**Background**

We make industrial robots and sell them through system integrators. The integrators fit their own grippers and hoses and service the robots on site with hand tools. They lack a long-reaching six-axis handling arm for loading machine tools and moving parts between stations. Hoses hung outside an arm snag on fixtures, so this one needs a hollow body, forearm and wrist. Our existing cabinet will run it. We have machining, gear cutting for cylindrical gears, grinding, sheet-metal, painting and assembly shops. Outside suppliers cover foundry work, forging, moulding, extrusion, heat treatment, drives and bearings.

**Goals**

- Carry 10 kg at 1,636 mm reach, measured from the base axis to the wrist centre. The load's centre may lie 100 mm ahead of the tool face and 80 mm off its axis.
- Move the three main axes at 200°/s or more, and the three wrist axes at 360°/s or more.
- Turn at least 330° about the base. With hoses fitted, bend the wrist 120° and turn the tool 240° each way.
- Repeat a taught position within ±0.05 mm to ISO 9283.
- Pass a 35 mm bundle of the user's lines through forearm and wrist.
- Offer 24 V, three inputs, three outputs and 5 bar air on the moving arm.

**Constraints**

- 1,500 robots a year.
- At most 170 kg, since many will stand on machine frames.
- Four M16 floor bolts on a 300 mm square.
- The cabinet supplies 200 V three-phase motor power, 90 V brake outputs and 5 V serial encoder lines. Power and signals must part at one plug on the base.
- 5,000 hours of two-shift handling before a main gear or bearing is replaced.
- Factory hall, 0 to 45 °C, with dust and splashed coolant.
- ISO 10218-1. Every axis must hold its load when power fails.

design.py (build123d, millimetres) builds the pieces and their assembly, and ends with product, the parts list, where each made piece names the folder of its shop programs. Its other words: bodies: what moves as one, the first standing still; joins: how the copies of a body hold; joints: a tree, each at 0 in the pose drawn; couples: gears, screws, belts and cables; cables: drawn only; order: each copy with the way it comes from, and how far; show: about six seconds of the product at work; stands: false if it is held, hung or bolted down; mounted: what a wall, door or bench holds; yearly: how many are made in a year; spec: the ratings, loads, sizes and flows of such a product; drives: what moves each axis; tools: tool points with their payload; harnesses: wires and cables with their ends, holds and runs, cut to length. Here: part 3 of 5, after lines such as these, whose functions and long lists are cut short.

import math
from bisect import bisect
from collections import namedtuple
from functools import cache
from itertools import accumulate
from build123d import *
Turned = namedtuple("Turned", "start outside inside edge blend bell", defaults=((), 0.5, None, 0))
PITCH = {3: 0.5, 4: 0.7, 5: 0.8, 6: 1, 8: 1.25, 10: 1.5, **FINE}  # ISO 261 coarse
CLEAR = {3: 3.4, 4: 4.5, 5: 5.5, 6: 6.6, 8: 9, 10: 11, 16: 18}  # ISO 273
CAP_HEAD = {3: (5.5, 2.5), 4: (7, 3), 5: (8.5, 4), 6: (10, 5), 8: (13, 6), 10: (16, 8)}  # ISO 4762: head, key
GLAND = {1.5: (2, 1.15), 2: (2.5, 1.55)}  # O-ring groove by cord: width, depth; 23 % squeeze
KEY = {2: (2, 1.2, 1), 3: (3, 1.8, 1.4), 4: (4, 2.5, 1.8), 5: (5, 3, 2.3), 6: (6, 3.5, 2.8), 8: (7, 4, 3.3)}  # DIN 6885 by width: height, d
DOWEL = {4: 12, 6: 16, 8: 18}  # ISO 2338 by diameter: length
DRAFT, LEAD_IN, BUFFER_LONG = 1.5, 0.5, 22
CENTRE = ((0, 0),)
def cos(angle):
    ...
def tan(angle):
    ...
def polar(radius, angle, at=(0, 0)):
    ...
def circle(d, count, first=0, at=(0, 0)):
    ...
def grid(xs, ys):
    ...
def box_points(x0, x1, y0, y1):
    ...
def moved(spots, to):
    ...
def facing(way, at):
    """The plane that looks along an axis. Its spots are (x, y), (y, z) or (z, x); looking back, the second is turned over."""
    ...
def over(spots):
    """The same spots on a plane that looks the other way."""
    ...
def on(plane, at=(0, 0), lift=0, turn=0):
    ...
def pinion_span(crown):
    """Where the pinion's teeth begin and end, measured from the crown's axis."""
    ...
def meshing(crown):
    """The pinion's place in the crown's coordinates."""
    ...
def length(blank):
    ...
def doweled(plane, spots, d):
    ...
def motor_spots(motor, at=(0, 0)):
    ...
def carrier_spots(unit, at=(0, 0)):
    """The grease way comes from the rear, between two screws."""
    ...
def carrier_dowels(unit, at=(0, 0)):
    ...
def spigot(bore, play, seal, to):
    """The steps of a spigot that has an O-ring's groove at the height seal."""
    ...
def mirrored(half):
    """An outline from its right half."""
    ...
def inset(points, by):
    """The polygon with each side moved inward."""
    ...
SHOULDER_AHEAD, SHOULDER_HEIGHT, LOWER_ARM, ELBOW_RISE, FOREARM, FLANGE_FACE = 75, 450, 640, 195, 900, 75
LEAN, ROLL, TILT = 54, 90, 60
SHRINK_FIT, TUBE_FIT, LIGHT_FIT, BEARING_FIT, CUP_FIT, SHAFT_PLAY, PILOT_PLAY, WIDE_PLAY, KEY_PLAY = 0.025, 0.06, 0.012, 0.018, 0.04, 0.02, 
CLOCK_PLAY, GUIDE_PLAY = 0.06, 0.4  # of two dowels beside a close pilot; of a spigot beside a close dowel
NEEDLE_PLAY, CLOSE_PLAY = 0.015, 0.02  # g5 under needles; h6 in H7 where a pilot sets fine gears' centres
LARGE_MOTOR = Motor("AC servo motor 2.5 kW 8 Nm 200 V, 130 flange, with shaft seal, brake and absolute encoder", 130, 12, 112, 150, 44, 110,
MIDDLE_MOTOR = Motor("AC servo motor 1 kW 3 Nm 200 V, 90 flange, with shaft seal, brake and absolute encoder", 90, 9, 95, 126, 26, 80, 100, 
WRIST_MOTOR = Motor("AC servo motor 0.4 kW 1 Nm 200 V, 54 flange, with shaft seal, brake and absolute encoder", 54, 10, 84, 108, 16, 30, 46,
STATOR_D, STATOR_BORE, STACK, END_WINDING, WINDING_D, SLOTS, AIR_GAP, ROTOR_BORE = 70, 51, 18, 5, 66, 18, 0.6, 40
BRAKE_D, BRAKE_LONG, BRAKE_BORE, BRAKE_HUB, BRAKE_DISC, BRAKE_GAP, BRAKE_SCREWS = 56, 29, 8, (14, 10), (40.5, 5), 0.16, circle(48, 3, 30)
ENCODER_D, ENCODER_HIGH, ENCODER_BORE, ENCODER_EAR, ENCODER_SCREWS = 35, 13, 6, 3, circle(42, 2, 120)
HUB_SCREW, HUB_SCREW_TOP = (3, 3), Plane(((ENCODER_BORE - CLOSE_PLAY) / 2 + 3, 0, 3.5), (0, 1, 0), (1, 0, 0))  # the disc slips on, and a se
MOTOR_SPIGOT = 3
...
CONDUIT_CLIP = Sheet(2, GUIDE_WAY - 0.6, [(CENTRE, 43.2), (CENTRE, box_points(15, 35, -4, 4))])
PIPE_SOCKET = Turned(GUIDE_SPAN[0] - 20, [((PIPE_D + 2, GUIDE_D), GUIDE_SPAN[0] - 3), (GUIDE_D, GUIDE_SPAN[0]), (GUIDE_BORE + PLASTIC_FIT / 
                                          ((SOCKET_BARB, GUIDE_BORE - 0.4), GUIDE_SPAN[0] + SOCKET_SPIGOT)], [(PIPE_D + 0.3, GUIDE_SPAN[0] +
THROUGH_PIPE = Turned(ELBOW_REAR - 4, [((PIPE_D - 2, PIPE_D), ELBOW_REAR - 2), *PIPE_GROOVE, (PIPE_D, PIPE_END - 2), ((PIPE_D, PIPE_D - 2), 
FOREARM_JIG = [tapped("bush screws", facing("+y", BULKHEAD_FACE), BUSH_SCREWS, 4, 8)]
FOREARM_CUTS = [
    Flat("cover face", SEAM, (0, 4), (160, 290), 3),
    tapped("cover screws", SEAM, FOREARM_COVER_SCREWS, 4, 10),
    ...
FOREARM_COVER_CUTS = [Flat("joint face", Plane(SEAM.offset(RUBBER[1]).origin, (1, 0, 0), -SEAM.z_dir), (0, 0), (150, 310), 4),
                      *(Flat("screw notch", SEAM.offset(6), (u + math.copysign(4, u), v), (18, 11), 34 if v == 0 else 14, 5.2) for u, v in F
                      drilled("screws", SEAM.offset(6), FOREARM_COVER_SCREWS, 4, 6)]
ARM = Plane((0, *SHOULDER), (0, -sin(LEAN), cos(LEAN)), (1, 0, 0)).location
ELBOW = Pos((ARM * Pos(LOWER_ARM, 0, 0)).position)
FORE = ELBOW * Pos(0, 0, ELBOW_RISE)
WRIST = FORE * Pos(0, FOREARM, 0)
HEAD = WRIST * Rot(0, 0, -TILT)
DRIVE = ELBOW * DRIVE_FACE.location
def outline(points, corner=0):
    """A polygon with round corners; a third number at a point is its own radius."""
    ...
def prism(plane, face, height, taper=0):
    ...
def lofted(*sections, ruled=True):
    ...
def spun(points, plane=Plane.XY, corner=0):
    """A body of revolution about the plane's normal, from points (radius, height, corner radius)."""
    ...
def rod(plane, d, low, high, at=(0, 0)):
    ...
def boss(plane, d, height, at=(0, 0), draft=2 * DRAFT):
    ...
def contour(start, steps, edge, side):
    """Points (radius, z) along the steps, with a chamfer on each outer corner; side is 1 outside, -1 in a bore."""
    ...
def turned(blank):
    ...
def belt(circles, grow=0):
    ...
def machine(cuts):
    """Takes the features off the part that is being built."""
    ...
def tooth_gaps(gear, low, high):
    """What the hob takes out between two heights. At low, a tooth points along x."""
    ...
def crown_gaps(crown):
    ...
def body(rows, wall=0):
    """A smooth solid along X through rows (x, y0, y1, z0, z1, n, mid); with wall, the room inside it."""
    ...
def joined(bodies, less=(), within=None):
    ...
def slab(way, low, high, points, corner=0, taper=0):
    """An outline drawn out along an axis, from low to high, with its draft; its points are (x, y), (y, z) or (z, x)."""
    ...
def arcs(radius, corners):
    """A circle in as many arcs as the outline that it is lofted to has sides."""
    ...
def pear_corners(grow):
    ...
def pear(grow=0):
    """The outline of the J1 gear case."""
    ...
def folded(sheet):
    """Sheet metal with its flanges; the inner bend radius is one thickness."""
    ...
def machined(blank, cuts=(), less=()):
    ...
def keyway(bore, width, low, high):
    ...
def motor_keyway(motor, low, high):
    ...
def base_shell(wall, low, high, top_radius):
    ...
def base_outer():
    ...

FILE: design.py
@cache
def base_room():
    """The dry room for motor and cables with its three windows, and the oil well above it"""
    well = spun([(0, J1_SEAL_Z - 3), (78, J1_SEAL_Z - 3), (84, 178), (104, 178, 8), (114, 222), (114, 240), (0, 240)])
    pads = [slab("x", J1_MOTOR_X + back, 160, moved(box_points(-y, y, -z, z), J1_MOTOR_AT), 11) for back, y, z in ((-2.5, 58, 60), (1.5, 63, 63))]
    behind = rod(facing("+x", 0), 2 * DOME_R - 6, 136, 160, DOME_AT)
    oil_rib = slab("x", 80, 160, box_points(J1_OIL_WAY[0] - 10, DOME_AT[0], J1_OIL_WAY[1] - 10, 240), 5)
    needle_boss = [rod(facing("+x", 0), 54, 68, 160, DOME_AT), slab("x", J1_MOTOR_X + 1.5, 160, moved(box_points(-33, 33, -55, 33), DOME_AT), 16)]
    dry = joined(base_shell(BASE_WALL, -3, 226, 118), [well, *pads, behind, rod(EARTH_PAD, 18, -14, 2.5), slab("z", 16, FOOT_THICK, box_points(-FOOT, FOOT, -FOOT, -68)), *needle_boss, oil_rib],
                 slab("z", -5, BASE_TOP, box_points(BASE_WALL + 1 - BASE_SIDE, BASE_SIDE - BASE_WALL - 1, BASE_REAR + BASE_WALL, FOOT)))
    windows = [slab("x", -160, -130, box_points(-70, 127.5, 30, 174), 26), slab("y", -180, -150, box_points(28, 168, -97, 97), 11), slab("y", 135, 160, box_points(48, 168, -95, 95), 19)]
    return joined([dry, *windows, spun([(0, 168), (62, 168), (62, J1_WELL_FLOOR), (J1_WELL / 2 - 3, J1_WELL_FLOOR, 5), (J1_WELL / 2 - 3, BASE_TOP + 3), (0, BASE_TOP + 3)]), rod(facing("+x", 0), GEAR_ROOM - 8, BASE_SIDE, 175, DOME_AT)])


def make_base():
    with BuildPart() as base:
        add(base_outer())
        add(base_room(), mode=Mode.SUBTRACT)
        machine(BASE_CUTS + BASE_JIG)
    return base.part


@cache
def dome_outer():
    with BuildPart() as part:
        add(lofted(Pos(0, 0, -4) * pear(), Pos(0, 0, DOME_RIM) * pear(-1)))
        add(lofted(Pos(0, 0, DOME_RIM) * pear(-1), Pos(0, 0, DOME_RIM + 6) * pear(-5)))
        add(lofted(Pos(0, 0, DOME_RIM + 6) * pear(-5), Pos(0, 0, DOME_HIGH + 2) * arcs(CAP_D / 2 - 2, pear_corners(-5)[0])))
    return part.part


def dome_room():
    return joined([spun([(36, -5), (93, -5), (92, 16, 6), (68, 35, 6), (38, 32, 5)]), spun([(0, -5), (19, -5), (17, 36, 8), (0, 36)])])


def make_dome():
    return machined(dome_outer(), DOME_CUTS, [dome_room()])


def make_dome_cap():
    return machined(turned(DOME_CAP), DOME_CAP_CUTS)


def make_j1_ring_gear():
    return machined(turned(J1_RING), J1_RING_CUTS, [crown_gaps(J1_CROWN)])


def make_j1_shim():
    return folded(J1_SHIM)


def make_j1_centre_tube():
    return turned(J1_TUBE)


def make_j1_pinion():
    return machined(turned(J1_PINION), J1_PINION_CUTS, [tooth_gaps(J1_CROWN.pinion, *pinion_span(J1_CROWN))])


def make_j1_wheel():
    return machined(turned(J1_WHEEL), less=[tooth_gaps(J1_SPURS[1], *J1_WHEEL_X[:2]), keyway(J1_WHEEL_BORE, J1_KEY[0], J1_WHEEL_X[0], J1_WHEEL_X[2])])


def make_j1_motor_pinion():
    return machined(turned(J1_MOTOR_PINION), J1_MOTOR_PINION_CUTS, [tooth_gaps(J1_SPURS[0], *J1_MOTOR_TEETH)])


def make_connector_panel():
    return folded(PANEL)


def make_side_cover():
    return folded(SIDE_COVER)


def make_front_cover():
    return folded(FRONT_COVER)


# ---------------------------------------------------------------- turret
@cache
def turret_casting():
    with BuildPart() as part:
        for end in (TURRET_WALL[0] - 2.5, TURRET_WALL[1]):
            add(slab("x", TURRET_PARTING, end, TURRET_SIDE, taper=DRAFT))
        add(spun([(0, J1_HIGH - 6), (TURRET_RING / 2, J1_HIGH - 6), (TURRET_RING / 2, TURRET_DECK, 5), (0, TURRET_DECK)]))
        add(slab("y", -44, 72, [(318, 39), (318, 58), (376, 58), (376, 53)]))
        add(slab("z", 300, TURRET_DECK + 2, box_points(-42, 32, DOG_PAD, -74), 3))
        add(slab("z", J1_HIGH + 1, 305, box_points(-7, 7, -99, -80), 5))
        add(rod(Plane.XY, 26, 300, EYE_BOLTS[1][2] + 2, EYE_BOLTS[1][:2]))
        add(prism(BORE_PAD.offset(-17), outline(box_points(-22, 22, -10, 10), 5), 19, 3))
        add(slab("x", TURRET_PARTING, 57, box_points(170, HOOD_FRONT + 2, 362, 382), 3, DRAFT))
        for angle in STOP_ANGLES:
            add(prism(Plane(on(facing("+x", TURRET_PARTING), SHOULDER, turn=angle)), outline(box_points(83, 120, -14, 14), 5), 45, DRAFT))
        for angle in TURRET_RIBS:
            add(prism(Plane(on(facing("+x", TURRET_WALL[1] - 1), SHOULDER, turn=angle)), outline(box_points(84, 126, -4.5, 4.5), 4), 9, 10))
        add(rod(Plane.XY, J1_BORE - 6, 280, 380), mode=Mode.SUBTRACT)
    return part.part


def make_turret():
    return machined(turret_casting(), TURRET_CUTS)


@cache
def hood_body(wall):
    def across(x, drawn_in, front):
        side = [(-60, HOOD_SOLE, 62), (-60, TURRET_TOP, 62), (front, TURRET_TOP, 80), (front, HOOD_SOLE, 34 if x > 0 else 62)]
        return facing("+x", x) * outline(inset(side, wall - COVER_WALL + drawn_in))
    with BuildPart() as part:
        add(lofted(across(HOOD_X[0], -0.48, HOOD_FRONT), across(HOOD_COLLAR, 0.04, HOOD_FRONT), across(HOOD_X[1] + wall, 12.5, HOOD_FRONT - 14)))
        fillet(part.faces().sort_by(Axis.X)[0].edges(), 46 - wall)
    return part.part


@cache
def hood_room():
    """The inside, the notch for the eye bolt, and the collar's open side from the turret's corner round to the sole."""
    def notch(low, high, x, rear, front, corner):
        flare = (HOOD_X[0] - x) * tan(SHUT_OFF)
        return slab("z", low, high, [(HOOD_X[0], rear - flare), (HOOD_X[0], front + flare), (x, front, corner), (x, rear, corner)])
    y, top = EYE_BOLTS[0][1], TURRET_TOP + 20
    notches = [notch(TURRET_TOP - 8, top, 57, y - 15, y + 15, 7), notch(HOOD_SOLE, top, HOOD_COLLAR + 1, -90, -21, 3), notch(HOOD_SOLE - 20, HOOD_SOLE + 30, HOOD_COLLAR + 1, -90, 153, 0)]
    step = slab("x", HOOD_X[0], HOOD_COLLAR, box_points(-75, HOOD_FRONT, HOOD_SOLE - 15, TURRET_TOP + 15), 10, SHUT_OFF)
    return joined([hood_body(COVER_WALL), joined(notches, within=step)])


@cache
def hood_moulding():
    return joined([hood_body(0)], [hood_room()], joined([slab("x", HOOD_X[0], HOOD_X[1] - 5, HOOD_KEPT, taper=1), slab("z", 500, 560, HOOD_LIP)]))


def make_j2_hood():
    return machined(hood_moulding(), HOOD_JIG)


# ---------------------------------------------------------------- lower arm
@cache
def arm_outer():
    with BuildPart() as part:
        add(body(ARM_ROWS))
        add(spun(ARM_J2_HUB))
        add(spun(ARM_J3_HUB, Plane((LOWER_ARM, 0, 0), (-1, 0, 0), (0, 0, 1))))
        add(boss(facing("-z", ARM_PARTING), J2_BUFFER[0] + 9, ARM_PARTING - PEG_END + 2, over([BUFFER_AT])[0]))
        add(slab("z", 130, 78, J3_LUG, 4, DRAFT))
        add(boss(ARM_EARTH.offset(-14), 24, 16, draft=8))
        add(slab("z", 127, ARM_INNER, box_points(165, 235, 28, 72), 6, 8))  # pad for the type plate
        for pad in ARM_PADS:
            add(prism(pad.offset(-22), outline(box_points(-29, 29, -13, 13), 8), 24, 8))
        add(slab("z", 210, 184, [(-86, -54), (-115, 40), (-49, 82), (-9, 21)], 7, 8), mode=Mode.SUBTRACT)
        for face, x, unit in ((ARM_J2_FACE, 0, J2_REDUCER), (ARM_J3_FACE, LOWER_ARM, J3_REDUCER)):
            add(boss(facing("+z", face - 4), unit.body - 6, min(unit.length - unit.flange[1] + 6, ARM_PARTING - face + 3), (x, 0)), mode=Mode.SUBTRACT)
    return part.part


@cache
def arm_room():
    return joined([body(ARM_ROWS[2:-2], ARM_WALL), *(rod(Plane.XY, 42, 100, 130, spot) for spot in CORE_HOLES)])


def make_lower_arm():
    with BuildPart() as arm:
        add(arm_outer())
        add(arm_room(), mode=Mode.SUBTRACT)
        machine(ARM_CUTS)
    return arm.part


# ---------------------------------------------------------------- elbow and J4
def elbow_beam(wall):
    side = [(BEAM_REAR, -60), (100, -60, 12), (238, -60 + 138 * tan(SLOPE)), (238, 150), (ELBOW_PARTING + 1, 150), (ELBOW_PARTING + 1, 90), (110, 90, 4), (110, 70, 10), (BEAM_REAR, 70)]
    plan = [(BEAM_LEFT, BEAM_REAR), (ELBOW_WALL[1], BEAM_REAR), (ELBOW_WALL[1], ELBOW_PARTING), (63.5, 190, 50), (36, 237, 14), (-37, 237, 8), (BEAM_LEFT, ELBOW_PARTING)]
    if wall:
        side = [(BEAM_REAR + wall - 2, -50, 5), (96, -50), (229, -50 + 133 * tan(SLOPE)), (229, 104), (127, 104), (127, 61), (BEAM_REAR + wall - 2, 57, 5)]
        plan = [(x, BEAM_REAR if y < 100 else y, *corner) for x, y, *corner in inset(plan, wall)]
    return joined([slab("x", -60, 80, side)], within=slab("z", -80, 160, plan))


@cache
def elbow_outer():
    across = lambda y, points: Plane((0, y, ELBOW_RISE), (1, 0, 0), (0, -1, 0)) * outline(mirrored(points))
    with BuildPart() as part:
        add(spun([(0, ELBOW_PARTING), (ELBOW_R, ELBOW_PARTING), (ELBOW_R - 1.5, 190, 60), (81, 236, 10), (80, ELBOW_FRONT + 2), (0, ELBOW_FRONT + 2)], J4_AXIS))
        add(lofted(across(ELBOW_PARTING, [(64, 72), (36, ELBOW_TOP + 3)]), across(186, [(60, 72), (34, ELBOW_TOP + 1.5)]), across(214, [(48, 64), (22, 84)])))
        add(lofted(DRIVE_FACE.offset(2) * outline([(-79, ELBOW_PARTING), (90, ELBOW_PARTING), (88, 238, 36), (-77, 238, 24)]),
                   DRIVE_FACE.offset(-112) * outline([(-92, ELBOW_PARTING), (98, ELBOW_PARTING), (96, 232, 70), (-90, 232, 24)])))
        add(lofted(across(ELBOW_PARTING, [(62, -124), (64, -84, 40), (84, -48)]), across(190, [(59, -122), (61, -84, 40), (81, -48)]), across(236, [(34, -120), (38, -80, 30), (62, -44)])))
        add(elbow_beam(0))
        add(slab("x", ELBOW_WALL[0] - 2, ELBOW_WALL[1], [(-55, 70, 10), (-55, -44, 8), (-36, -66, 8), (64, -60), (64, 70)]))
        add(slab("z", 56, SHELF, [(BEAM_LEFT, -42, 6), (30, -42), (30, 64), (BEAM_LEFT, 64)]))
        add([slab("z", SHELF - 1, SHELF + PAD_HIGH, box_points(x - 13, x + 13, -35, 35), 9, 20) for x in SHELF_PADS])
        add(slab("x", ELBOW_WALL[1] - 1, ELBOW_WALL[1] + PAD_HIGH, [(35, 69), (35, 55), (106, 49), (106, 69)], 5, 20))
        add(slab("y", ELBOW_TAIL - 2, ELBOW_TAIL - 3 - PAD_HIGH, box_points(-11, 11, 49.5, 62.5), 4, 10))
        add(prism(ELBOW_PAD.offset(-8), outline(box_points(-25, 25, -10, 10), 8), 10))
        add([rod(J3_PEG, J3_BUFFER[1], -16, 2), rod(J3_PEG, J3_BUFFER[0] + 5, 0, BUFFER_LONG + 2)])
    return part.part


@cache
def elbow_room():
    """Gear room, cable room and the hollow beam, which is open only at the entry window"""
    bore = spun([(0, ELBOW_PARTING), (85, ELBOW_PARTING), (85, SEAL_PLATE_Y - 3), (74, SEAL_PLATE_Y - 3), (74, 219), (59, 219), (59, ELBOW_FRONT + 2), (0, ELBOW_FRONT + 2)], J4_AXIS)
    window = prism(ENTRY_FACE.offset(-14), outline(entry_window(-3)), 20)
    return joined([bore, elbow_beam(9), window, slab("z", 98, 135, box_points(-28, 44, 127, 152), 5)], [rod(ELBOW_EARTH, 16, -19, 0)])


def make_elbow_housing():
    with BuildPart() as elbow:
        add(elbow_outer())
        add(elbow_room(), mode=Mode.SUBTRACT)
        machine(ELBOW_CUTS + ELBOW_JIG)
    return elbow.part


@cache
def j3_cover_body(wall):
    with BuildPart() as part:
        add(slab("x", ELBOW_WALL[0], J3_COVER_END + wall, inset([(*p, 15) for p in box_points(ELBOW_TAIL - COVER_WALL, 55, -52, 52)], wall), taper=1))
        fillet(part.faces().sort_by(Axis.X)[0].edges(), 11 - wall)
    return part.part


@cache
def j3_cover_moulding():
    tabs = [slab("x", ELBOW_WALL[0], 46, box_points(ELBOW_TAIL - COVER_WALL, ELBOW_TAIL, z - 9.5, z + 9.5), taper=0.6) for _, z in J3_COVER_SCREWS]
    return joined([j3_cover_body(0), *tabs], [j3_cover_body(COVER_WALL)])


def make_j3_cover():
    return machined(j3_cover_moulding(), J3_COVER_CUTS)


@cache
def drive_housing_casting():
    floor, high = facing("+z", TRAY_FLOOR), TRAY_BOSS + 2 - TRAY_FLOOR
    with BuildPart() as part:
        add(slab("z", -3, TRAY_LIP, DRIVE_PLAN, taper=DRAFT))
        add(slab("z", TRAY_LIP, TRAY_FLOOR + 2, [(x, y, r + 3) for x, y, r in inset(DRIVE_PLAN, 7.5)], taper=2), mode=Mode.SUBTRACT)
        add(boss(floor, 49, high, J4_PINION_AT))
        add(boss(floor, 83, high, J4_MOTOR_AT, DRAFT))  # the motor's frame
        add([boss(floor, 14, high, spot, DRAFT) for spot in moved(SHIELD_SCREWS, J4_MOTOR_AT)])
        for web, top in (((-44, 0, -24, 31), TRAY_LIP - 1), ((0, 52, -12, 25), TRAY_BOSS + 2)):  # to the wall and to the boss
            add(slab("z", TRAY_FLOOR, top, moved(box_points(*web), J4_MOTOR_AT), 3, DRAFT))
        for near, far in ((TRAY_REAR.origin.Y - 2, 136), (TRAY_FRONT.origin.Y + 2, 223)):
            add(slab("z", TRAY_FLOOR, 52, box_points(-9, 9, near, far), 2, 1))
        add(boss(facing("-z", TRAY_BOSS + 2), STATOR_D - 5, TRAY_BOSS - STACK_Z, over([J4_MOTOR_AT])[0]), mode=Mode.SUBTRACT)
    return part.part


def make_j4_drive_housing():
    return machined(drive_housing_casting(), DRIVE_HOUSING_CUTS)


@cache
def j4_cover_body(wall):
    roof = inset([(0, -120), (J4_COVER_TOP, -120), (J4_COVER_TOP, -6, 10), (41, 88), (0, 140)], wall)
    with BuildPart() as part:
        add(slab("z", TRAY_RIM, J4_COVER_TOP + 1, inset(DRIVE_PLAN, 1 + wall), taper=1))
        add(slab("y", 100, 260, roof), mode=Mode.INTERSECT)
        top = [edge for face in part.faces() if face.normal_at().Z > 0.5 for edge in face.edges()]
        fillet([edge for edge in top if top.count(edge) == 1], J4_COVER_EDGE - wall)
    return part.part


def make_j4_cover():
    return machined(j4_cover_body(0), J4_COVER_CUTS, [j4_cover_body(COVER_WALL)])


def make_j4_ring_gear():
    return machined(turned(J4_RING), J4_RING_CUTS, [crown_gaps(J4_CROWN)])


def make_j4_shim():
    return folded(J4_SHIM)


def make_j4_cable_tube():
    return turned(J4_TUBE)


def make_j4_pinion():
    return machined(turned(J4_PINION), less=[tooth_gaps(J4_CROWN.pinion, *pinion_span(J4_CROWN)), tooth_gaps(J4_SPURS[1], *J4_WHEEL_SPAN)])


def make_j4_motor_pinion():
    return machined(turned(J4_MOTOR_PINION), less=[tooth_gaps(J4_SPURS[0], *J4_MOTOR_TEETH), keyway(J4_MOTOR_END, J4_MOTOR_KEY[0], *length(J4_MOTOR_PINION))])

def make_j4_motor_shaft():
    return machined(turned(J4_MOTOR_SHAFT), J4_MOTOR_SHAFT_CUTS)


def make_j4_end_shield():
    return machined(turned(J4_END_SHIELD), J4_END_SHIELD_CUTS)


def make_encoder_plate():
    return machined(folded(ENCODER_PLATE), ENCODER_PLATE_JIG)


def make_j4_cover_gasket():
    return folded(J4_COVER_GASKET)


def make_j4_liner():
    return machined(turned(J4_LINER), J4_LINER_CUTS)


def make_rear_gasket():
    return folded(REAR_GASKET)


def make_bush_gasket():
    return folded(BUSH_GASKET)


def make_entry_gasket():
    return folded(ENTRY_GASKET)


def make_seal_plate():
    return machined(turned(SEAL_PLATE), SEAL_PLATE_CUTS)


def make_rear_plate():
    return folded(REAR_PLATE)


def make_bore_ring():
    return machined(turned(BORE_RING), BORE_RING_CUTS)


def make_pipe_bush():
    return turned(PIPE_BUSH)


def make_pressure_ring():
    return folded(PRESSURE_RING)


def make_entry_plate():
    return folded(ENTRY_PLATE)


# ---------------------------------------------------------------- forearm
def housing_body(wall, rows=HOUSING_ROWS):
    """Round over the top, with straight sides that lean in below the seam."""
    def across(y, half):
        side = [(half - (seam_z(y) + 4 - KEEL - wall) * tan(DRAFT), KEEL + wall, 13 - wall), (half, seam_z(y) + 4), (half, half, half - 0.5)]
        face = outline(mirrored(side))
        return Plane((0, y, 0), (1, 0, 0), (0, -1, 0)) * face
    return lofted(*(across(y, half - wall) for y, half in rows))


def seam_z(y):
    return SEAM.origin.Z - (y - SEAM.origin.Y) * tan(SEAM_SLOPE)


def cover_bosses(d, low, high):
    return [rod(SEAM, d, low, high, spot) for spot in FOREARM_COVER_SCREWS]


@cache
def forearm_outer():
    side = [(450, 70), (621, 70), (645, 15, 80), (657, DECK, 22), (770, DECK), (770, -125), (SEAM_END, -125), (SEAM_END, seam_z(SEAM_END) - 2), (450, seam_z(450) - 2)]
    with BuildPart() as part:
        add(housing_body(0))
        add(slab("x", -70, 70, side), mode=Mode.INTERSECT)
        add(spun([(0, J4_HIGH - 4), (56, J4_HIGH - 4), (56, 270), (TUBE_D / 2, 275), (TUBE_D / 2, 425, 100), (60, 450), (60, 464), (0, 464)], facing("+y", 0)))
        add(slab("z", 50, 63.5, box_points(-12, 12, 428, 452), 6, 10))
    return part.part


@cache
def forearm_room():
    """The tube, flared where the wires leave it, the motor bay and the mouth for the conduit. The bulkhead and the deck part the mouth from the bay."""
    neck, tube = J4_PASSAGE / 2 - 2, TUBE_D / 2 - TUBE_WALL
    bay = [(470, 70), (BULKHEAD, 70), (BULKHEAD, DECK - 4), (MOTOR_WALL + 2, DECK - 4), (MOTOR_WALL + 2, -125), (484, -125), (484, -50), (470, -50)]
    pad = slab("y", MOTOR_WALL - 2, MOTOR_WALL + 5, box_points(-125, 0, -MOTOR_PAD_HALF, MOTOR_PAD_HALF))
    pipe_boss = [rod(facing("+y", 0), GUIDE_D + 10, GUIDE_SEAT[1], BULKHEAD + 1), slab("z", FOREARM_PAD.origin.Z - 2, DECK + 3, box_points(-11, 11, GUIDE_SEAT[0] + 2, 578), 6),
                 slab("y", BULKHEAD - 8, BULKHEAD + 1, box_points(-9, 1, -39, 39), 4)]
    return joined([joined([housing_body(5)], [pad, *pipe_boss, *cover_bosses(9, -18, 30)], slab("x", -70, 70, bay)),
                   joined([housing_body(5)], within=slab("x", -70, 70, box_points(BULKHEAD_FACE, 700, DECK, 70))),
                   spun([(0, J4_HIGH - 4), (neck, J4_HIGH - 4), (neck, NECK_END), (tube, NECK_END, 5), (tube, 471, 30), (tube + 3, 485), (0, 485)], facing("+y", 0)),
                   rod(facing("+y", 0), GUIDE_D - 5, GUIDE_SEAT[1] - 1, BULKHEAD_FACE + 1)])


def make_forearm():
    with BuildPart() as forearm:
        add(forearm_outer())
        add(forearm_room(), mode=Mode.SUBTRACT)
        machine(FOREARM_CUTS + FOREARM_JIG)
    return forearm.part


@cache
def forearm_cover_outer():
    side = [(466, seam_z(466) + 2), (SEAM_END - 1, seam_z(SEAM_END - 1) + 2), (SEAM_END - 2, -125), (493, -125), (482, seam_z(482) - 9, 3), (466.5, seam_z(466) - 9)]
    return joined([housing_body(0)], within=slab("x", -70, 70, side))


def forearm_cover_room():
    front_wall = slab("y", MOTOR_WALL + 2, MOTOR_WALL + 10, box_points(-125, -50, -70, 70))
    return joined([housing_body(4)], [*cover_bosses(18, -5, 60), front_wall], slab("x", -70, 70, [(485, -50), (SEAM_END + 5, -50), (SEAM_END + 5, -125), (498, -125)]))


def make_forearm_cover():
    return machined(forearm_cover_outer(), FOREARM_COVER_CUTS, [forearm_cover_room()])


def make_cover_gasket():
    return folded(COVER_GASKET)


def make_through_pipe():
    return turned(THROUGH_PIPE)


def make_conduit_guide():
    return turned(CONDUIT_GUIDE)


def make_pipe_socket():
    return turned(PIPE_SOCKET)


def make_conduit_bush():
    return turned(CONDUIT_BUSH)


def make_conduit_clip():
    return folded(CONDUIT_CLIP)


def make_conduit_clamp():
    return folded(CONDUIT_CLAMP)


# ---------------------------------------------------------------- wrist
@cache
def side_arm_casting():
    across = lambda y, half, low, high, corner: Plane((0, y, 0), (1, 0, 0), (0, -1, 0)) * outline(box_points(-half, half, low, high), corner)
    with BuildPart() as part:
        add(lofted(*(across(*row) for row in SIDE_ARM_ROWS)))
        add(slab("z", -130, -20, [(-60, -150), (60, -150), (55, BARREL / 2, 55), (-55, BARREL / 2, 55)]), mode=Mode.INTERSECT)
        add(slab("y", WRIST_ROOT - 2, WRIST_ROOT + 11, box_points(-70, DECK - 1, -54, 54), 8, 2))
        for side in (-1, 1):  # the waist
            edge = Plane((side * 57, 0, -60), (0, side, 0), (side, 0, -1))
            add(prism(edge.offset(-30), outline([(side * y, *rest) for y, *rest in WAIST]), 60), mode=Mode.SUBTRACT)
    return part.part


def make_side_arm():
    return machined(side_arm_casting(), SIDE_ARM_CUTS)


def make_wrist_cap():
    return machined(turned(WRIST_CAP), WRIST_CAP_CUTS)


def make_preload_ring():
    return machined(turned(PRELOAD_RING), PRELOAD_RING_CUTS)


def make_wrist_gasket():
    return folded(WRIST_GASKET)


def make_motor_gasket():
    return folded(MOTOR_GASKET)


def make_wrist_pinion():
    return machined(turned(WRIST_PINION), WRIST_PINION_CUTS, [tooth_gaps(WRIST_CROWN.pinion, *pinion_span(WRIST_CROWN))])


def make_j5_wheel():
    return machined(turned(J5_WHEEL), less=[tooth_gaps(J5_SPURS[1], *WRIST_WHEEL_SPAN), keyway(WRIST_WHEEL_BORE, WRIST_KEY[0], *length(J5_WHEEL))])


def make_j6_wheel():
    return machined(turned(J6_WHEEL), less=[tooth_gaps(J6_SPURS[1], *WRIST_WHEEL_SPAN), keyway(WRIST_WHEEL_BORE, WRIST_KEY[0], *length(J6_WHEEL))])


def make_j5_motor_pinion():
    return machined(turned(J5_MOTOR_PINION), SLEEVE_CUTS, [tooth_gaps(J5_SPURS[0], *WRIST_TEETH_SPAN)])


def make_j6_motor_pinion():
    return machined(turned(J6_MOTOR_PINION), SLEEVE_CUTS, [tooth_gaps(J6_SPURS[0], *WRIST_TEETH_SPAN)])


def make_j5_ring_gear():
    return machined(turned(J5_RING), J5_RING_CUTS, [crown_gaps(WRIST_CROWN)])


def make_j5_shim():
    return folded(J5_SHIM)


def make_j6_ring_gear():
    return machined(turned(J6_RING), J6_RING_CUTS, [crown_gaps(WRIST_CROWN), keyway(TAPER.bore, J6_KEY[0], *length(J6_RING))])


def make_j6_shaft():
    return machined(turned(J6_SHAFT), J6_SHAFT_CUTS, [tooth_gaps(J6_CROWN.pinion, *J6_SHAFT_TEETH)])


def make_j6_spacer():
    return turned(J6_SPACER)


@cache
def head_casting():
    with BuildPart() as part:
        add(spun([(0, HEAD_REAR), (HEAD_D / 2 - 1, HEAD_REAR, 9), (HEAD_D / 2, HEAD_END + 2), (0, HEAD_END + 2)], facing("+y", 0)))
        add(spun([(0, LINER_BOSS), (35.5, LINER_BOSS, 3), (36, HEAD_REAR + 1), (0, HEAD_REAR + 1)], facing("+y", 0)))
        add(slab("y", HEAD_REAR + 3, LINER_BOSS, box_points(-10, 2, -43.5, 43.5), 5, 2))  # ears for the conduit clamp
        add(spun([(0, HEAD_SOLE - 2), (47, HEAD_SOLE - 2), (46, DECK, 6), (0, DECK)]))
        add(slab("y", HEAD_END + 2, 10, box_points(HEAD_SOLE - 2, -30, -30, 30)))
        add(slab("y", HEAD_END + 2, 14, box_points(40, 58, -22, 22), 3, DRAFT))
    return part.part


def make_wrist_head():
    return machined(head_casting(), HEAD_CUTS + HEAD_JIG)


def make_conduit_liner():
    return turned(CONDUIT_LINER)


def make_j6_crown_gear():
    return machined(turned(J6_CROWN_BLANK), J6_CROWN_CUTS, [crown_gaps(J6_CROWN)])


def make_j6_shim():
    return folded(J6_SHIM)


def make_tool_flange():
    return machined(turned(TOOL_FLANGE), TOOL_FLANGE_CUTS)


def make_sleeve_bracket():
    return folded(SLEEVE_BRACKET)


def make_tie_bracket():
    return folded(TIE_BRACKET)


# ---------------------------------------------------------------- bought parts
def octagon(across, corner):
    a, b = across / 2, across / 2 - corner
    return [(a, -b), (a, b), (b, a), (-b, a), (-a, b), (-a, -b), (-b, -a), (b, -a)]


def hexagon(across, low, high):
    return slab("z", low, high, list(circle(across / cos(30), 6)))


def bores(spots, d, low, high):
    return [rod(Plane.XY, d, low, high, spot) for spot in spots]


def female_threads(spots, d, start, end):
    return [{"male": False, "d": d, "pitch": PITCH[d], "from": [*s, start], "to": [*s, end]} for s in spots]


def motor_section(motor):
    """The corners are cut back for the flange screws."""
    return octagon(motor.square - 2, motor.square - 2 - (motor.circle - CAP_HEAD[motor.screw][0] - 3) * cos(45) if motor is not WRIST_MOTOR else 8)


@cache
def make_motor_stator(motor):
    with BuildPart() as stator:
        add(slab("z", -motor.flange, 0, box_points(*[-motor.square / 2, motor.square / 2] * 2), motor.square / 6))
        add(slab("z", -motor.stator, -motor.flange, motor_section(motor)))
        add(turned(Turned(-1, [(motor.pilot - (CLOSE_PLAY if motor is WRIST_MOTOR else PILOT_PLAY), MOTOR_SPIGOT)])))
        for socket in sockets_on(motor, "stator"):
            add(socket)
        add([rod(Plane.XY, motor.shaft + 3.06, -motor.stator, MOTOR_SPIGOT), rod(Plane.XY, motor.square / 2 + 1, 5 - motor.stator, -motor.flange - 3)], mode=Mode.SUBTRACT)
        add(bores(motor_spots(motor), CLEAR[motor.screw] if motor is not WRIST_MOTOR else motor.screw, -motor.flange, 0), mode=Mode.SUBTRACT)
    return stator.part


@cache
def make_motor_rotor(motor):
    journal, (screw, deep) = motor.shaft + 3, END_SCREW[motor.shaft]
    with BuildPart() as rotor:
        add(turned(Turned(-motor.brake - 5, [(journal, 3.1 - motor.brake), (0.6 * motor.square, 8 - motor.brake), (journal, 5.05 - motor.stator),
                                             (motor.square / 2, -motor.flange - 3.05), (journal, MOTOR_SPIGOT), (motor.shaft - SHAFT_PLAY, motor.reach)], (), 0.3)))
        add(make_key(motor.shaft, SHAFT_KEY[motor.shaft], max(motor.reach - 20, MOTOR_SPIGOT + 2), motor.reach - 2))
        add(rod(Plane.XY, screw, motor.reach - deep, motor.reach), mode=Mode.SUBTRACT)
    return rotor.part


@cache
def make_motor_brake(motor):
    return joined([slab("z", -motor.brake, -motor.stator, motor_section(motor)), *sockets_on(motor, "brake")],
                  [rod(Plane.XY, motor.shaft + 5, -motor.brake, 0), rod(Plane.XY, 0.6 * motor.square + 2, 3 - motor.brake, 8.1 - motor.brake)])


@cache
def make_motor_encoder(motor):
    end, r = -motor.brake - motor.cap, 0.34 * motor.square
    ribs = [Rot(0, 0, 45 + 90 * k) * slab("y", -1.5, 1.5, [(-motor.brake, r - 4), (-motor.brake, 1.35 * r), (end + 6, r - 1), (end + 6, r - 4)]) for k in range(4 * (motor is LARGE_MOTOR))]
    return joined([slab("z", -motor.brake - motor.cap / 6, -motor.brake, motor_section(motor)), *ribs, spun([(0, end), (r - 2, end, 4), (r, -motor.brake), (0, -motor.brake)]),
                   *sockets_on(motor, "encoder")], [rod(Plane.XY, r, end + 4, -motor.brake)])


def socket_host(motor, socket):
    return "stator" if socket.at[2] > -motor.stator else "brake" if socket.at[2] > -motor.brake else "encoder"


def sockets_on(motor, part):
    return [rod(Plane(s.at, z_dir=s.out), s.d, -s.length, 0) for s in SOCKETS[motor] if socket_host(motor, s) == part]


def stator_slots(low, high):
    return [Rot(0, 0, 360 * k / SLOTS) * slab("z", low, high, [(27, -2.5), (32, -3.3), (32, 3.3), (27, 2.5)]) for k in range(SLOTS)]


def make_frameless_stator():
    return machined(make_washer(STATOR_BORE, STATOR_D, STACK), less=[stator_slots(0, STACK)])


def make_frameless_windings():
    ends = [spun(box_points(STATOR_BORE / 2 + 0.5, WINDING_D / 2, z, z + END_WINDING), corner=0.8) for z in (-END_WINDING, STACK)]
    return joined([*ends, stator_slots(-1, STACK + 1), up(-STACK_Z) * rod(STATOR_LEADS, 3.6, -12, 0)])


def make_brake():
    """Coil body, armature plate and the three sleeves that it stands on; drawn released."""
    gap = BRAKE_DISC[1] + BRAKE_GAP
    return joined([turned(Turned(gap, [(BRAKE_D - 1, gap + 3), (BRAKE_D, BRAKE_LONG)], [(BRAKE_HUB[0] + 1, BRAKE_LONG)])), bores(BRAKE_SCREWS, 5.5, 0, gap + 1), up(-BRAKE_Z) * rod(BRAKE_LEADS, 3.6, -5, 0)],
                  [bores(BRAKE_SCREWS, 3.2, 0, BRAKE_LONG)])


def make_brake_disc():
    (hub, long), (disc, thick) = BRAKE_HUB, BRAKE_DISC
    return joined([rod(Plane.XY, hub, 0, long), rod(Plane.XY, disc, BRAKE_GAP / 2, BRAKE_GAP / 2 + thick)], [rod(Plane.XY, BRAKE_BORE, 0, long), keyway(BRAKE_BORE, BRAKE_KEY[0], 0, long)])

def make_encoder():
    ears = Rot(0, 0, 120) * slab("z", 0, ENCODER_EAR, box_points(-24.5, 24.5, -3.5, 3.5), 3)
    socket = up(-ENCODER_Z) * prism(ENCODER_SOCKET.offset(-7), outline(box_points(-9, 9, -3.2, 3.2)), 7)
    return joined([turned(Turned(0, [(ENCODER_D, ENCODER_HIGH)])), ears, socket], [rod(Plane.XY, 25, 0, 8), bores(ENCODER_SCREWS, CLEAR[3], 0, ENCODER_EAR)])


def make_encoder_disc():
    size, long = HUB_SCREW
    return joined([turned(Turned(1, [(12, 6), (23, 7)], [(ENCODER_BORE, 7)], 0.2))], [rod(HUB_SCREW_TOP, size, -long - 1, 1)])


def make_set_screw(d, long):
    return joined([spun([(0, -long), (0.38 * d, -long), (d / 2, 0.12 * d - long), (d / 2, 0), (0, 0)])], [hexagon(d / 2, -0.4 * d, 0)])


def make_j4_socket():
    """Panel housing; its two catches snap behind the plate."""
    plate = ENCODER_PLATE.thickness
    return joined([slab("z", -13, plate + 2, box_points(-5.3, 5.3, -3.6, 3.6)), *(slab("z", z, z + 1.5, box_points(-7.5, 7.5, -2, 2)) for z in (-1.5, plate))])


def make_ball_bearing(unit):
    """Inner and outer ring."""
    split = round(unit.bore + 0.32 * (unit.d - unit.bore), 1)
    return make_washer(unit.bore, split, unit.width), turned(Turned(0, [(unit.d, unit.width)], [(split + 0.04, unit.width)], 0.3))


def make_wave_spring(bore, d, high):
    """Three waves; as high as it is fitted, and a tenth into each seat."""
    thick = 0.25
    rims = [Edge.make_spline([(*polar(size / 2, 15 * k), (high + 0.2 - thick) * (1 + cos(45 * k)) / 2 - 0.1) for k in range(24)], periodic=True) for size in (bore, d)]
    return Solid.extrude(Face.make_surface_from_curves(*rims), (0, 0, thick))


def raceway(radius, z, way, high=2):
    """The rolling elements, as a ridge on one ring in a groove of the other"""
    return [(radius, z - 2 * way), (radius + high, z), (radius, z + 2 * way)]


def make_reducer_case(unit):
    """The ring of pins, with the two cycloid discs that roll in it drawn as one web"""
    r, (low, high) = unit.carrier / 2 + 0.03, unit.flange
    discs = [(r, unit.length - 16), (10.2, unit.length - 16), (10.2, 25), (r, 25)]
    rim = contour(CASE_START, [(unit.body - PILOT_PLAY, low), (unit.d, high), *spigot(unit.body, PILOT_PLAY, high + CASE_SEAL, unit.length - 2)], 0.8, 1)
    ring = [(r, CASE_START), *rim, (r, unit.length - 2), *raceway(r, unit.length - 10, -1), *discs, *raceway(r, 16, -1)]
    return machined(spun(ring), less=[bores(circle(unit.circle, CASE_SCREWS), CLEAR[unit.screw], low, high)])


def make_reducer_carrier(unit):
    r = unit.carrier / 2 - 0.02
    between = [(r, 24.5), (10, 24.5), (10, unit.length - 15.5), (r, unit.length - 15.5)]
    disc = [(17, 0), (r - 0.5, 0), (r, 0.5), *raceway(r, 16, 1), *between, *raceway(r, unit.length - 10, 1), (r, unit.length), (9, unit.length), (9, 22), (17, 22)]
    return machined(spun(disc), [doweled(facing("-z", 0), carrier_dowels(unit), 8)], [bores(carrier_spots(unit), 10, 0, 20)])


def make_input_gear(motor):
    return machined(turned(Turned(-GEAR_SLEEVE, [(motor.shaft + 12, 12), (17, INPUT_GEAR)])),
                    less=[rod(Plane.XY, motor.shaft, -GEAR_SLEEVE, 0), motor_keyway(motor, -GEAR_SLEEVE, -1), rod(Plane.XY, CLEAR[END_SCREW[motor.shaft][0]], 0, INPUT_GEAR)])


def bolted_rings(bore, pitch, inner, outer, z, seal):
    """A crossed roller bearing with the oil seal at its upper end: the inner ring's ends, and the outer ring's steps from its lower end."""
    r, edge, (track, seat, width) = pitch / 2, contour(outer[0], outer[1:], 0.8, 1), seal
    top = edge[-1][1]
    neck = [(r, top - width - 0.5), (track / 2, top - width - 0.5)] if track < pitch else []
    return (spun([(r + 0.05, edge[0][1]), *edge, (seat / 2, top), (seat / 2, top - width), (r + 0.05, top - width), *raceway(r + 0.05, z, -1)]),
            spun([(r, inner[0]), *raceway(r, z, 1), *neck, (track / 2, inner[1]), *contour(inner[0], [(bore, inner[1])], 0.8, -1)[::-1]]),
            up(top, True) * make_shaft_seal(*seal))


def make_j1_bearing():
    outer, inner, seal = bolted_rings(J1_PILOT, 170, (J1_LOW, J1_HIGH), [242, (J1_WELL - GUIDE_PLAY, BASE_TOP), (230, 280), (194, 287)], 264, OUTPUT_SEALS["J1"])
    return (machined(outer, [*J1_RING_PORT, doweled(facing("-z", BASE_TOP), over(J1_OUTER_DOWELS), 8)], [bores(J1_OUTER_SCREWS, 9, BASE_TOP, 280), bores(J1_OUTER_SCREWS, 14, 271, 281)]),
            machined(inner, [doweled(facing("+z", J1_HIGH), TURRET_DOWEL, 8)], [bores(TURRET_SCREWS, 10, J1_HIGH - 20, J1_HIGH), bores(J1_RING_SCREWS, J1_RING_SCREW, J1_LOW, J1_LOW + J1_RING_THREAD)]), seal)


def make_j4_bearing():
    outer, inner, seal = bolted_rings(J4_PILOT, 110, (J4_LOW, J4_HIGH), [238, (124 - GUIDE_PLAY, ELBOW_FRONT), (154, 257), (134, 262)], 250, OUTPUT_SEALS["J4"])
    return (machined(outer, [doweled(facing("-z", ELBOW_FRONT), over(J4_OUTER_DOWELS), 6)], [bores(J4_OUTER_SCREWS, 5, ELBOW_FRONT, ELBOW_FRONT + 11)]),
            machined(inner, [doweled(facing("+z", J4_HIGH), FOREARM_DOWEL, 4)], [bores(J4_RING_SCREWS, CLEAR[6], J4_LOW, J4_HIGH)]), seal)


def make_j5_bearing():
    outer, inner, seal = bolted_rings(46, 78, (J5_SEAT, HEAD_SOLE), [J5_SEAT, (BARREL - 1, HEAD_SOLE - 1)], -62.5, OUTPUT_SEALS["J5"])
    inner = joined([inner, turned(Turned(HEAD_SOLE - 2, [(54 - PILOT_PLAY, HEAD_SOLE + 2)], [(47, HEAD_SOLE + 2)]))])
    return (joined([outer, turned(Turned(J5_SEAT - 4, spigot(J5_WELL, PILOT_PLAY, J5_PILOT_SEAL, J5_SEAT + 1), [(84, J5_SEAT + 1)], 0.2))], [bores(J5_OUTER_SCREWS, 4, J5_SEAT, J5_SEAT + 12)]),
            machined(inner, [doweled(facing("+z", HEAD_SOLE), HEAD_DOWEL, 4)], [bores(J5_RING_SCREWS, CLEAR[4], J5_SEAT, HEAD_SOLE)]), seal)


def make_j6_bearing():
    outer, inner, seal = bolted_rings(60, 82, (HEAD_FRONT, J6_HIGH), [HEAD_FRONT - 6, *spigot(J6_WELL, PILOT_PLAY, J6_PILOT_SEAL, HEAD_FRONT), (HEAD_D, J6_HIGH - 1)], 54.5, OUTPUT_SEALS["J6"])
    return (machined(outer, less=[bores(J6_OUTER_SCREWS, CLEAR[3], HEAD_FRONT, 64), bores(J6_OUTER_SCREWS, 5.8, 59, 64)]),
            machined(inner, [doweled(facing("+z", J6_HIGH), FLANGE_DOWEL, 4)], [bores(FLANGE_SCREWS, CLEAR[4], HEAD_FRONT, J6_HIGH)]), seal)


@cache
@cache
def make_bearing(unit):
    """Cup, and cone with rollers and cage, of a taper roller bearing to ISO 355; the cup's back lies on z = 0."""
    rollers, front, upright = unit.rollers, unit.width - unit.cone, (Align.CENTER, Align.CENTER, Align.MIN)
    with BuildPart() as cup:
        Cylinder(unit.d / 2, unit.cup, align=upright)
        fillet(cup.edges().filter_by(GeomType.CIRCLE).sort_by(Axis.Z)[0], rollers.corner)
        Cone(*(0.04 + (z - rollers.apex) * tan(rollers.angle) for z in (0, unit.cup)), unit.cup, align=upright, mode=Mode.SUBTRACT)
    taper, long = rollers.angle - rollers.lean, 0.68 * unit.cone
    low, high = unit.width - 0.87 * unit.cone, unit.width - 0.19 * unit.cone  # the raceway lies between two ribs
    small, large = ((z - rollers.apex) * tan(rollers.lean - taper) + 0.05 for z in (low, high))
    cage, flare, sheet = (unit.bore + unit.d) / 4 + 0.2 * rollers.d, 0.41 * unit.cone * tan(rollers.lean), 0.12 * rollers.d
    with BuildPart() as cone:
        with Locations((0, 0, (low + high) / 2)):
            Cone(cage - flare, cage + flare, 0.82 * unit.cone)
            Cone(cage - flare - sheet, cage + flare - sheet, 0.82 * unit.cone, mode=Mode.SUBTRACT)
        with Locations(*[Rot(0, 0, 360 * k / rollers.count) * Pos(0, 0, rollers.apex) * Rot(0, rollers.lean, 0) * Pos(0, 0, rollers.middle) for k in range(rollers.count)]):
            Cone((rollers.middle - long / 2) * tan(taper), (rollers.middle + long / 2) * tan(taper), long)
        with BuildSketch(Plane.XZ):
            Polygon((unit.bore / 2, front), (small + sheet, front), (small + sheet, low), (small, low), (large, high),
                    (large + 0.35 * rollers.d, high), (large + 0.35 * rollers.d, unit.width), (unit.bore / 2, unit.width), align=None)
        revolve(axis=Axis.Z)
        fillet(cone.edges().filter_by(GeomType.CIRCLE).group_by(Axis.Z)[-1].sort_by(SortBy.RADIUS)[0], rollers.corner)
    return cup.part, cone.part


def needle_wall(unit):
    return (unit.d - unit.bore) / 2 - unit.needle


def make_needle_bearing_cup(unit):
    with BuildPart() as cup:
        Cylinder(unit.d / 2, unit.width)
        fillet(cup.edges().filter_by(GeomType.CIRCLE), 0.8)
        Cylinder(unit.d / 2 - needle_wall(unit), unit.width - 2 * needle_wall(unit), mode=Mode.SUBTRACT)
        Cylinder(unit.bore / 2 + 0.2 * unit.needle, unit.width, mode=Mode.SUBTRACT)  # the lips keep the cage in
    return Pos(0, 0, unit.width / 2) * cup.part


def make_needle_bearing_needles(unit):
    middle, room = (unit.bore + unit.needle) / 2, unit.width - 2 * needle_wall(unit)
    with BuildPart() as needles:
        Cylinder(middle + 0.25 * unit.needle, room - 0.2)  # the cage
        Cylinder(middle - 0.2 * unit.needle, room, mode=Mode.SUBTRACT)
        with PolarLocations(middle, round(2 * math.pi * middle / (1.3 * unit.needle))):
            Cylinder(unit.needle / 2 - 0.01, room - 0.4 * unit.needle - 0.6)
    return Pos(0, 0, unit.width / 2) * needles.part


def make_shaft_seal(shaft, d, width):
    a, b = shaft / 2, d / 2
    return spun([(a + 0.8, 0), (b, 0), (b, width), (b - (b - a) / 4, width), (b - (b - a) / 4, width / 3), (a + (b - a) / 3, width / 3), (a + (b - a) / 4, 0.9 * width), (a - 0.15, 0.7 * width)])


@cache
def make_o_ring(circles, cord):
    path = belt(circles)
    with BuildPart() as ring:
        sweep(Face(Wire.make_circle(cord / 2, Plane(path @ 0, z_dir=path % 0))), path)
    return ring.part


@cache
def make_end_cap(d):
    return spun([(0, 0), (d / 2, 0, 0.6), (d / 2, -7), (d / 2 - 2, -7), (d / 2 - 2, -2), (0, -2)])


def make_lock_nut(thread, d, width):
    """DIN 981."""
    slots = [Rot(0, 0, 90 * k) * slab("z", 0, width, box_points(d / 2 - 2, d, -2, 2)) for k in range(4)]
    return machined(turned(Turned(0, [((d - 5, d), 1.5), (d, width)], [(thread, width)], 0.3)), less=[slots])


def make_key(shaft, width, low, high):
    height, sunk_by, _ = KEY[width]
    return slab("x", shaft / 2 - sunk_by, shaft / 2 - sunk_by + height, box_points(-width / 2, width / 2, low, high), width / 2 - 0.05)


@cache
def make_screw(kind, d, long):
    head, key = CAP_HEAD[d]
    high = d if kind == "ISO4762" else 0.55 * d
    top = [(head / 2, 0), (head / 2, 0.9 * d), (head / 2 - 0.1 * d, d)] if kind == "ISO4762" else [(0.9 * d, 0), (0.9 * d, 0.1 * d), (0.7 * d, 0.4 * d), (0.45 * d, high)]
    with BuildPart() as screw:
        add(spun([(0, -long), (d / 2 - 0.5, -long), (d / 2, 0.5 - long), (d / 2, 0), *top, (0, high)]))
        add(hexagon(key if kind == "ISO4762" else 0.62 * d, 0.45 * high, high), mode=Mode.SUBTRACT)
    return screw.part


@cache
def make_washer(bore, d, thick):
    return spun(box_points(bore / 2, d / 2, 0, thick))


@cache
def make_dowel(d):
    return turned(Turned(0, [(d, DOWEL[d])], (), d / 10))


def make_eye_bolt():
    with BuildPart() as bolt:
        add(turned(Turned(-17, [(10, 0), (25, 4), ((25, 8), 8)])))
        with Locations(Location((0, 0, 22.5), (90, 0, 0))):
            Torus(17.5, 4.9)
    return bolt.part


def make_buffer(bore, d):
    return turned(Turned(0, [(d, BUFFER_LONG)], [(bore, BUFFER_LONG)]))


@cache
def make_clinch_nut():
    return turned(Turned(-0.9, [(CLINCH_HOLE, 0), (7.9, 2)], [(4, 2)], 0.1))


def make_base_socket():
    """Size 16 B bulkhead housing with two locking levers. Power, brakes and signals each have a module of their own; the frame's earth contacts lead."""
    with BuildPart() as socket:
        add(slab("z", 0, 5, box_points(-56.5, 56.5, -21.5, 21.5), 4))
        add(slab("z", 5, 28, box_points(-46.5, 46.5, -20, 20), 5))
        add(slab("z", -14, 0, box_points(-42, 42, -17, 17), 3))
        add(slab("z", 20, 28, box_points(-43, 43, -17, 17), 3), mode=Mode.SUBTRACT)
        add(bores(grid([6.4 * k - 24.3 for k in range(4)], [6.2 * k - 12.4 for k in range(5)]), 2.5, 20, 26))
        add(bores(grid((3.3, 11.3), [5 * k - 12.5 for k in range(6)]) + grid((7.3,), [5 * k - 10 for k in range(5)]), 1.6, 20, 26))
        add(bores(grid([2.8 * k + 17.8 for k in range(4)], [3.2 * k - 12.8 for k in range(9)]), 1, 20, 26))
        add(bores(grid((-35, 35), (0,)), 4, 20, 27.5))
        for side in (-1, 1):
            add([slab("y", y, y + 2.5, [(14, side * 32), (14, side * 46), (22, side * 63), (32, side * 63), (30, side * 32)]) for y in (-22.5, 20)])
            add(slab("y", -22.5, 22.5, box_points(21, 34, side * 58, side * 68), 4))
            add([rod(facing("+y", 0), 9, y, y + 4, (21, side * 33)) for y in (-24, 20)])
        add(bores(SOCKET_SCREWS, CLEAR[4], 0, 5), mode=Mode.SUBTRACT)
    return socket.part


def make_air_elbow():
    branch = Plane((0, 0, 17), z_dir=(0, -1, 0))
    return joined([turned(Turned(-16, [(14, 0), (16, 26)])), hexagon(17, 0, 6), rod(branch, 14.5, 0, 21), rod(branch, 12, 21, 25)], [rod(Plane.XY, 5.5, -16, 21), rod(branch, 5, 0, 25)])


def make_air_union():
    return joined([turned(Turned(-16, [(14, 0), (15, 16), (12, 21)])), hexagon(17, 0, 6)], [rod(Plane.XY, 5, -16, 21)])


def make_tool_socket():
    return turned(Turned(-12, [(24, 0), (30, 3), (26, 8), (31, 24)], (), 1))


@cache
def make_panel_nut(thread, across):
    return joined([hexagon(across, -4, 0)], [rod(Plane.XY, thread, -4, 0)])


def make_grommet():
    return spun([(15.25, -5), (25, -5, 1), (25, -2), (21, -2), (21, 0), (25, 0), (25, 4, 2), (15.25, 4)])


@cache
def make_gland(bore):
    return joined([turned(Turned(-8, [(12, 5.5), (16.7, 16.5), ((16.7, 12), 22)], (), 0.3)), hexagon(15, 0, 3.5)], [rod(Plane.XY, bore, -8, 22)])


@cache
def make_tie_mount():
    return joined([slab("z", 0, 8, box_points(-11, 11, -8, 8), 2)], [slab("y", -9, 9, box_points(4.5, 6.5, -4.5, 4.5)), *bores(CENTRE, 8, 2, 8), *bores(CENTRE, CLEAR[4], 0, 2)])


def make_battery_box():
    return joined([slab("z", -48, 0, box_points(-30, 30, -30, 30), 4), slab("z", 0, 4, box_points(-44, 44, -35, 35), 4), slab("z", 4, 16, box_points(-32, 32, -32, 32), 5, 2)],
                  [bores(BATTERY_SCREWS, CLEAR[4], 0, 4)])


def make_conduit(first, end):
    """From its first valley on."""
    r, valleys = CONDUIT_D / 2, range(first, end - 2, CONDUIT_PITCH)
    ends = [(r, end), (r - 4, end), (r - 4, first - 4), (r, first - 4)]
    return spun([*ends, *(p for y in valleys for p in ((r, y - 1.6), (r - 2.5, y - 1.05), (r - 2.5, y + 1.05), (r, y + 1.6)))])


# ---------------------------------------------------------------- places
def in_mesh(pinion, place, wheel, wheel_place):
    """The pinion's place, turned so that its teeth stand in the wheel's gaps."""
    there, back = wheel_place.inverse() * place, place.inverse() * wheel_place
    bearing = lambda p: math.degrees(math.atan2(p.position.Y, p.position.X))
    return place * Rot(0, 0, bearing(back) + (Plane(there).z_dir.Z * bearing(there) * wheel.z + 180) / pinion.z)


def up(height, flipped=False):
    return Pos(0, 0, height) * Rot(180 * flipped, 0, 0)


FLOOR = Location()
J1_SHAFT, J4_SHAFT = J1_RING_PLACE * meshing(J1_CROWN), ELBOW * J4_RING_PLACE * meshing(J4_CROWN)
J5_SHAFT, J6_LONG_SHAFT = (WRIST * place * meshing(WRIST_CROWN) for place in (J5_RING_PLACE, J6_RING_PLACE))
J6_CROSS_SHAFT = HEAD * J6_CROWN_PLACE * meshing(J6_CROWN)
J5_SHAFT, J6_LONG_SHAFT = (shaft * Rot(0, 0, way * TILT * WRIST_CROWN.z / WRIST_CROWN.pinion.z) for shaft, way in ((J5_SHAFT, 1), (J6_LONG_SHAFT, -1)))
J6_CROSS_SHAFT *= Rot(0, 0, 180)
MOTORS = {
    "J1": (LARGE_MOTOR, Plane((J1_MOTOR_X, *J1_MOTOR_AT), (0, 0, 1), (1, 0, 0)).location),
    "J2": (LARGE_MOTOR, Plane((TURRET_WALL[0], *SHOULDER), (0, 0, 1), (1, 0, 0)).location),
    "J3": (MIDDLE_MOTOR, ELBOW * Plane((ELBOW_WALL[0], 0, 0), (0, 0, -1), (1, 0, 0)).location),
    **{axis: (WRIST_MOTOR, FORE * Plane((x, MOTOR_WALL, z), (1, 0, 0), (0, 1, 0)).location) for axis, (x, z) in zip(("J5", "J6"), WRIST_MOTORS)}}
AXES = ("J1", "J2", "J3", "J4", "J5", "J6")
AT = {axis: MOTORS[axis][1] if axis in MOTORS else DRIVE * Pos(*J4_MOTOR_AT) for axis in AXES}
ROTOR = {**AT, **{axis: in_mesh(spurs[0], AT[axis], spurs[1], shaft)
                  for axis, spurs, shaft in (("J1", J1_SPURS, J1_SHAFT), ("J4", J4_SPURS, J4_SHAFT), ("J5", J5_SPURS, J5_SHAFT), ("J6", J6_SPURS, J6_LONG_SHAFT))}}
J2_UNIT, J3_UNIT = on(facing("+x", J2_SEAT), SHOULDER), ELBOW * on(facing("+x", J3_SEAT))
J4_UNIT, J6_UNIT = ELBOW * J4_AXIS.location, HEAD * on(facing("+y", 0))
SEAL_PLATE_PLACE = ELBOW * on(ELBOW_BACK, lift=ELBOW_REAR - SEAL_PLATE_Y)
LINER_PLACE = SEAL_PLATE_PLACE * up(SEAL_PLATE_Y, True)
BRACKETS = {"bore": BORE_PAD.location, "turret": TURRET_PAD.location, "lower": ARM * ARM_PADS[0].location, "upper": ARM * ARM_PADS[1].location, "elbow": ELBOW * ELBOW_PAD.location}
MOUNTS = [SEAL_PLATE_PLACE * Pos(*SEAL_PLATE_TIE, 5) * Rot(0, 0, 80), FORE * FOREARM_PAD.location, on(HOSE_TIE)]

EARTHS = {"base": on(EARTH_PAD), "turret": on(TURRET_EARTH), "lower arm": ARM * on(ARM_EARTH), "elbow": ELBOW * on(ELBOW_EARTH), "forearm": FORE * on(FOREARM_EARTH)}
CLINCH_NUTS = [*(on(REAR_FACE, spot) for spot in moved(SOCKET_SCREWS, SOCKET_AT)), *(on(LEFT_FACE, spot) for spot in moved(BATTERY_SCREWS, BATTERY_AT)),
               *(ELBOW * on(ELBOW_BACK, spot) for spot in BORE_RING_SCREWS), *(on(plane, lift=-PANEL.thickness) for plane in (PANEL_EARTH, HOSE_TIE)), *(on(REAR_FACE, spot) for spot in PANEL_SPARES)]
PLUGS = {**{name: ("base", 8, DOME_PLACE * on(plane)) for name, plane in DOME_PLUGS.items()},
         "J1 vent": ("base", 6, on(J1_RING_PLUG)), "J2 inlet": ("turret", 8, on(TURRET_PLUG)), "J2 outlet": ("lower arm", 8, ARM * on(ARM_J2_PLUG)),
         "J3 inlet": ("elbow", 6, ELBOW * on(ELBOW_PLUG)), "J3 outlet": ("lower arm", 6, ARM * on(ARM_J3_PLUG)),
         "J4 inlet": ("elbow", 6, ELBOW * on(J4_INLET)), "J4 outlet": ("elbow", 6, ELBOW * on(J4_OUTLET)),
         **{name: ("forearm", 6, WRIST * on(plane)) for name, plane in WRIST_PLUGS.items()}, "head vent": ("head", 6, HEAD * on(HEAD_PLUG))}
DOWELS = {  # by diameter: what each is pressed into, and its place on the joint face
    8: [("J1 bearing inner", Pos(*TURRET_DOWEL[0], J1_HIGH)),
        *((f"{axis} reducer carrier", place * Pos(*spot)) for axis, place, unit in (("J2", J2_UNIT, J2_REDUCER), ("J3", J3_UNIT, J3_REDUCER)) for spot in carrier_dowels(unit)),
        *(("J1 bearing outer", Pos(*spot, BASE_TOP)) for spot in J1_OUTER_DOWELS)],
    6: [(host, place * Pos(*spot)) for host, place, spots in (("Base", DOME_PLACE, DOME_DOWELS), ("Elbow housing", DRIVE, DRIVE_DOWELS), ("J4 bearing outer", J4_UNIT * up(ELBOW_FRONT), J4_OUTER_DOWELS)) for spot in spots],
    4: [*(("Side arm", WRIST * on(ROOT_FACE, spot)) for spot in ROOT_DOWELS), ("J4 bearing inner", J4_UNIT * Pos(*FOREARM_DOWEL[0], J4_HIGH)),
        ("J5 bearing inner", HEAD * Pos(*HEAD_DOWEL[0], HEAD_SOLE)), ("J6 bearing inner", J6_UNIT * Pos(*FLANGE_DOWEL[0], J6_HIGH))]}
TAPERS = [J4_SHAFT * up(DRIVE_OUT + TRAY_SHOULDER[0], True), J4_SHAFT * up(DRIVE_OUT + TRAY_SHOULDER[1]),
          *(shaft * up(z, z > PINION_CUPS[0]) for shaft in (J5_SHAFT, J6_LONG_SHAFT) for z in PINION_CUPS), J6_CROSS_SHAFT * up(CROSS_CUPS[0], True), J6_CROSS_SHAFT * up(CROSS_CUPS[1])]

Seal = namedtuple("Seal", "body place circles cord")


def in_groove(body, link, groove):
    return Seal(body, link * on(groove.plane, lift=-GLAND[groove.cord][1] / 2), groove.circles, groove.cord)


def on_spigot(body, place, bore):
    return Seal(body, place, (((0, 0), (bore - GLAND[1.5][1]) / 2),), 1.5)


def under_motor(body, axis):
    return Seal(body, AT[axis] * up((MOTOR_SPIGOT + MOTOR_RECESS) / 2), (((0, 0), MOTORS[axis][0].pilot / 2 - 1),), 2)


def clamped(gasket):
    return up((gasket[1] - gasket[0]) / 2)
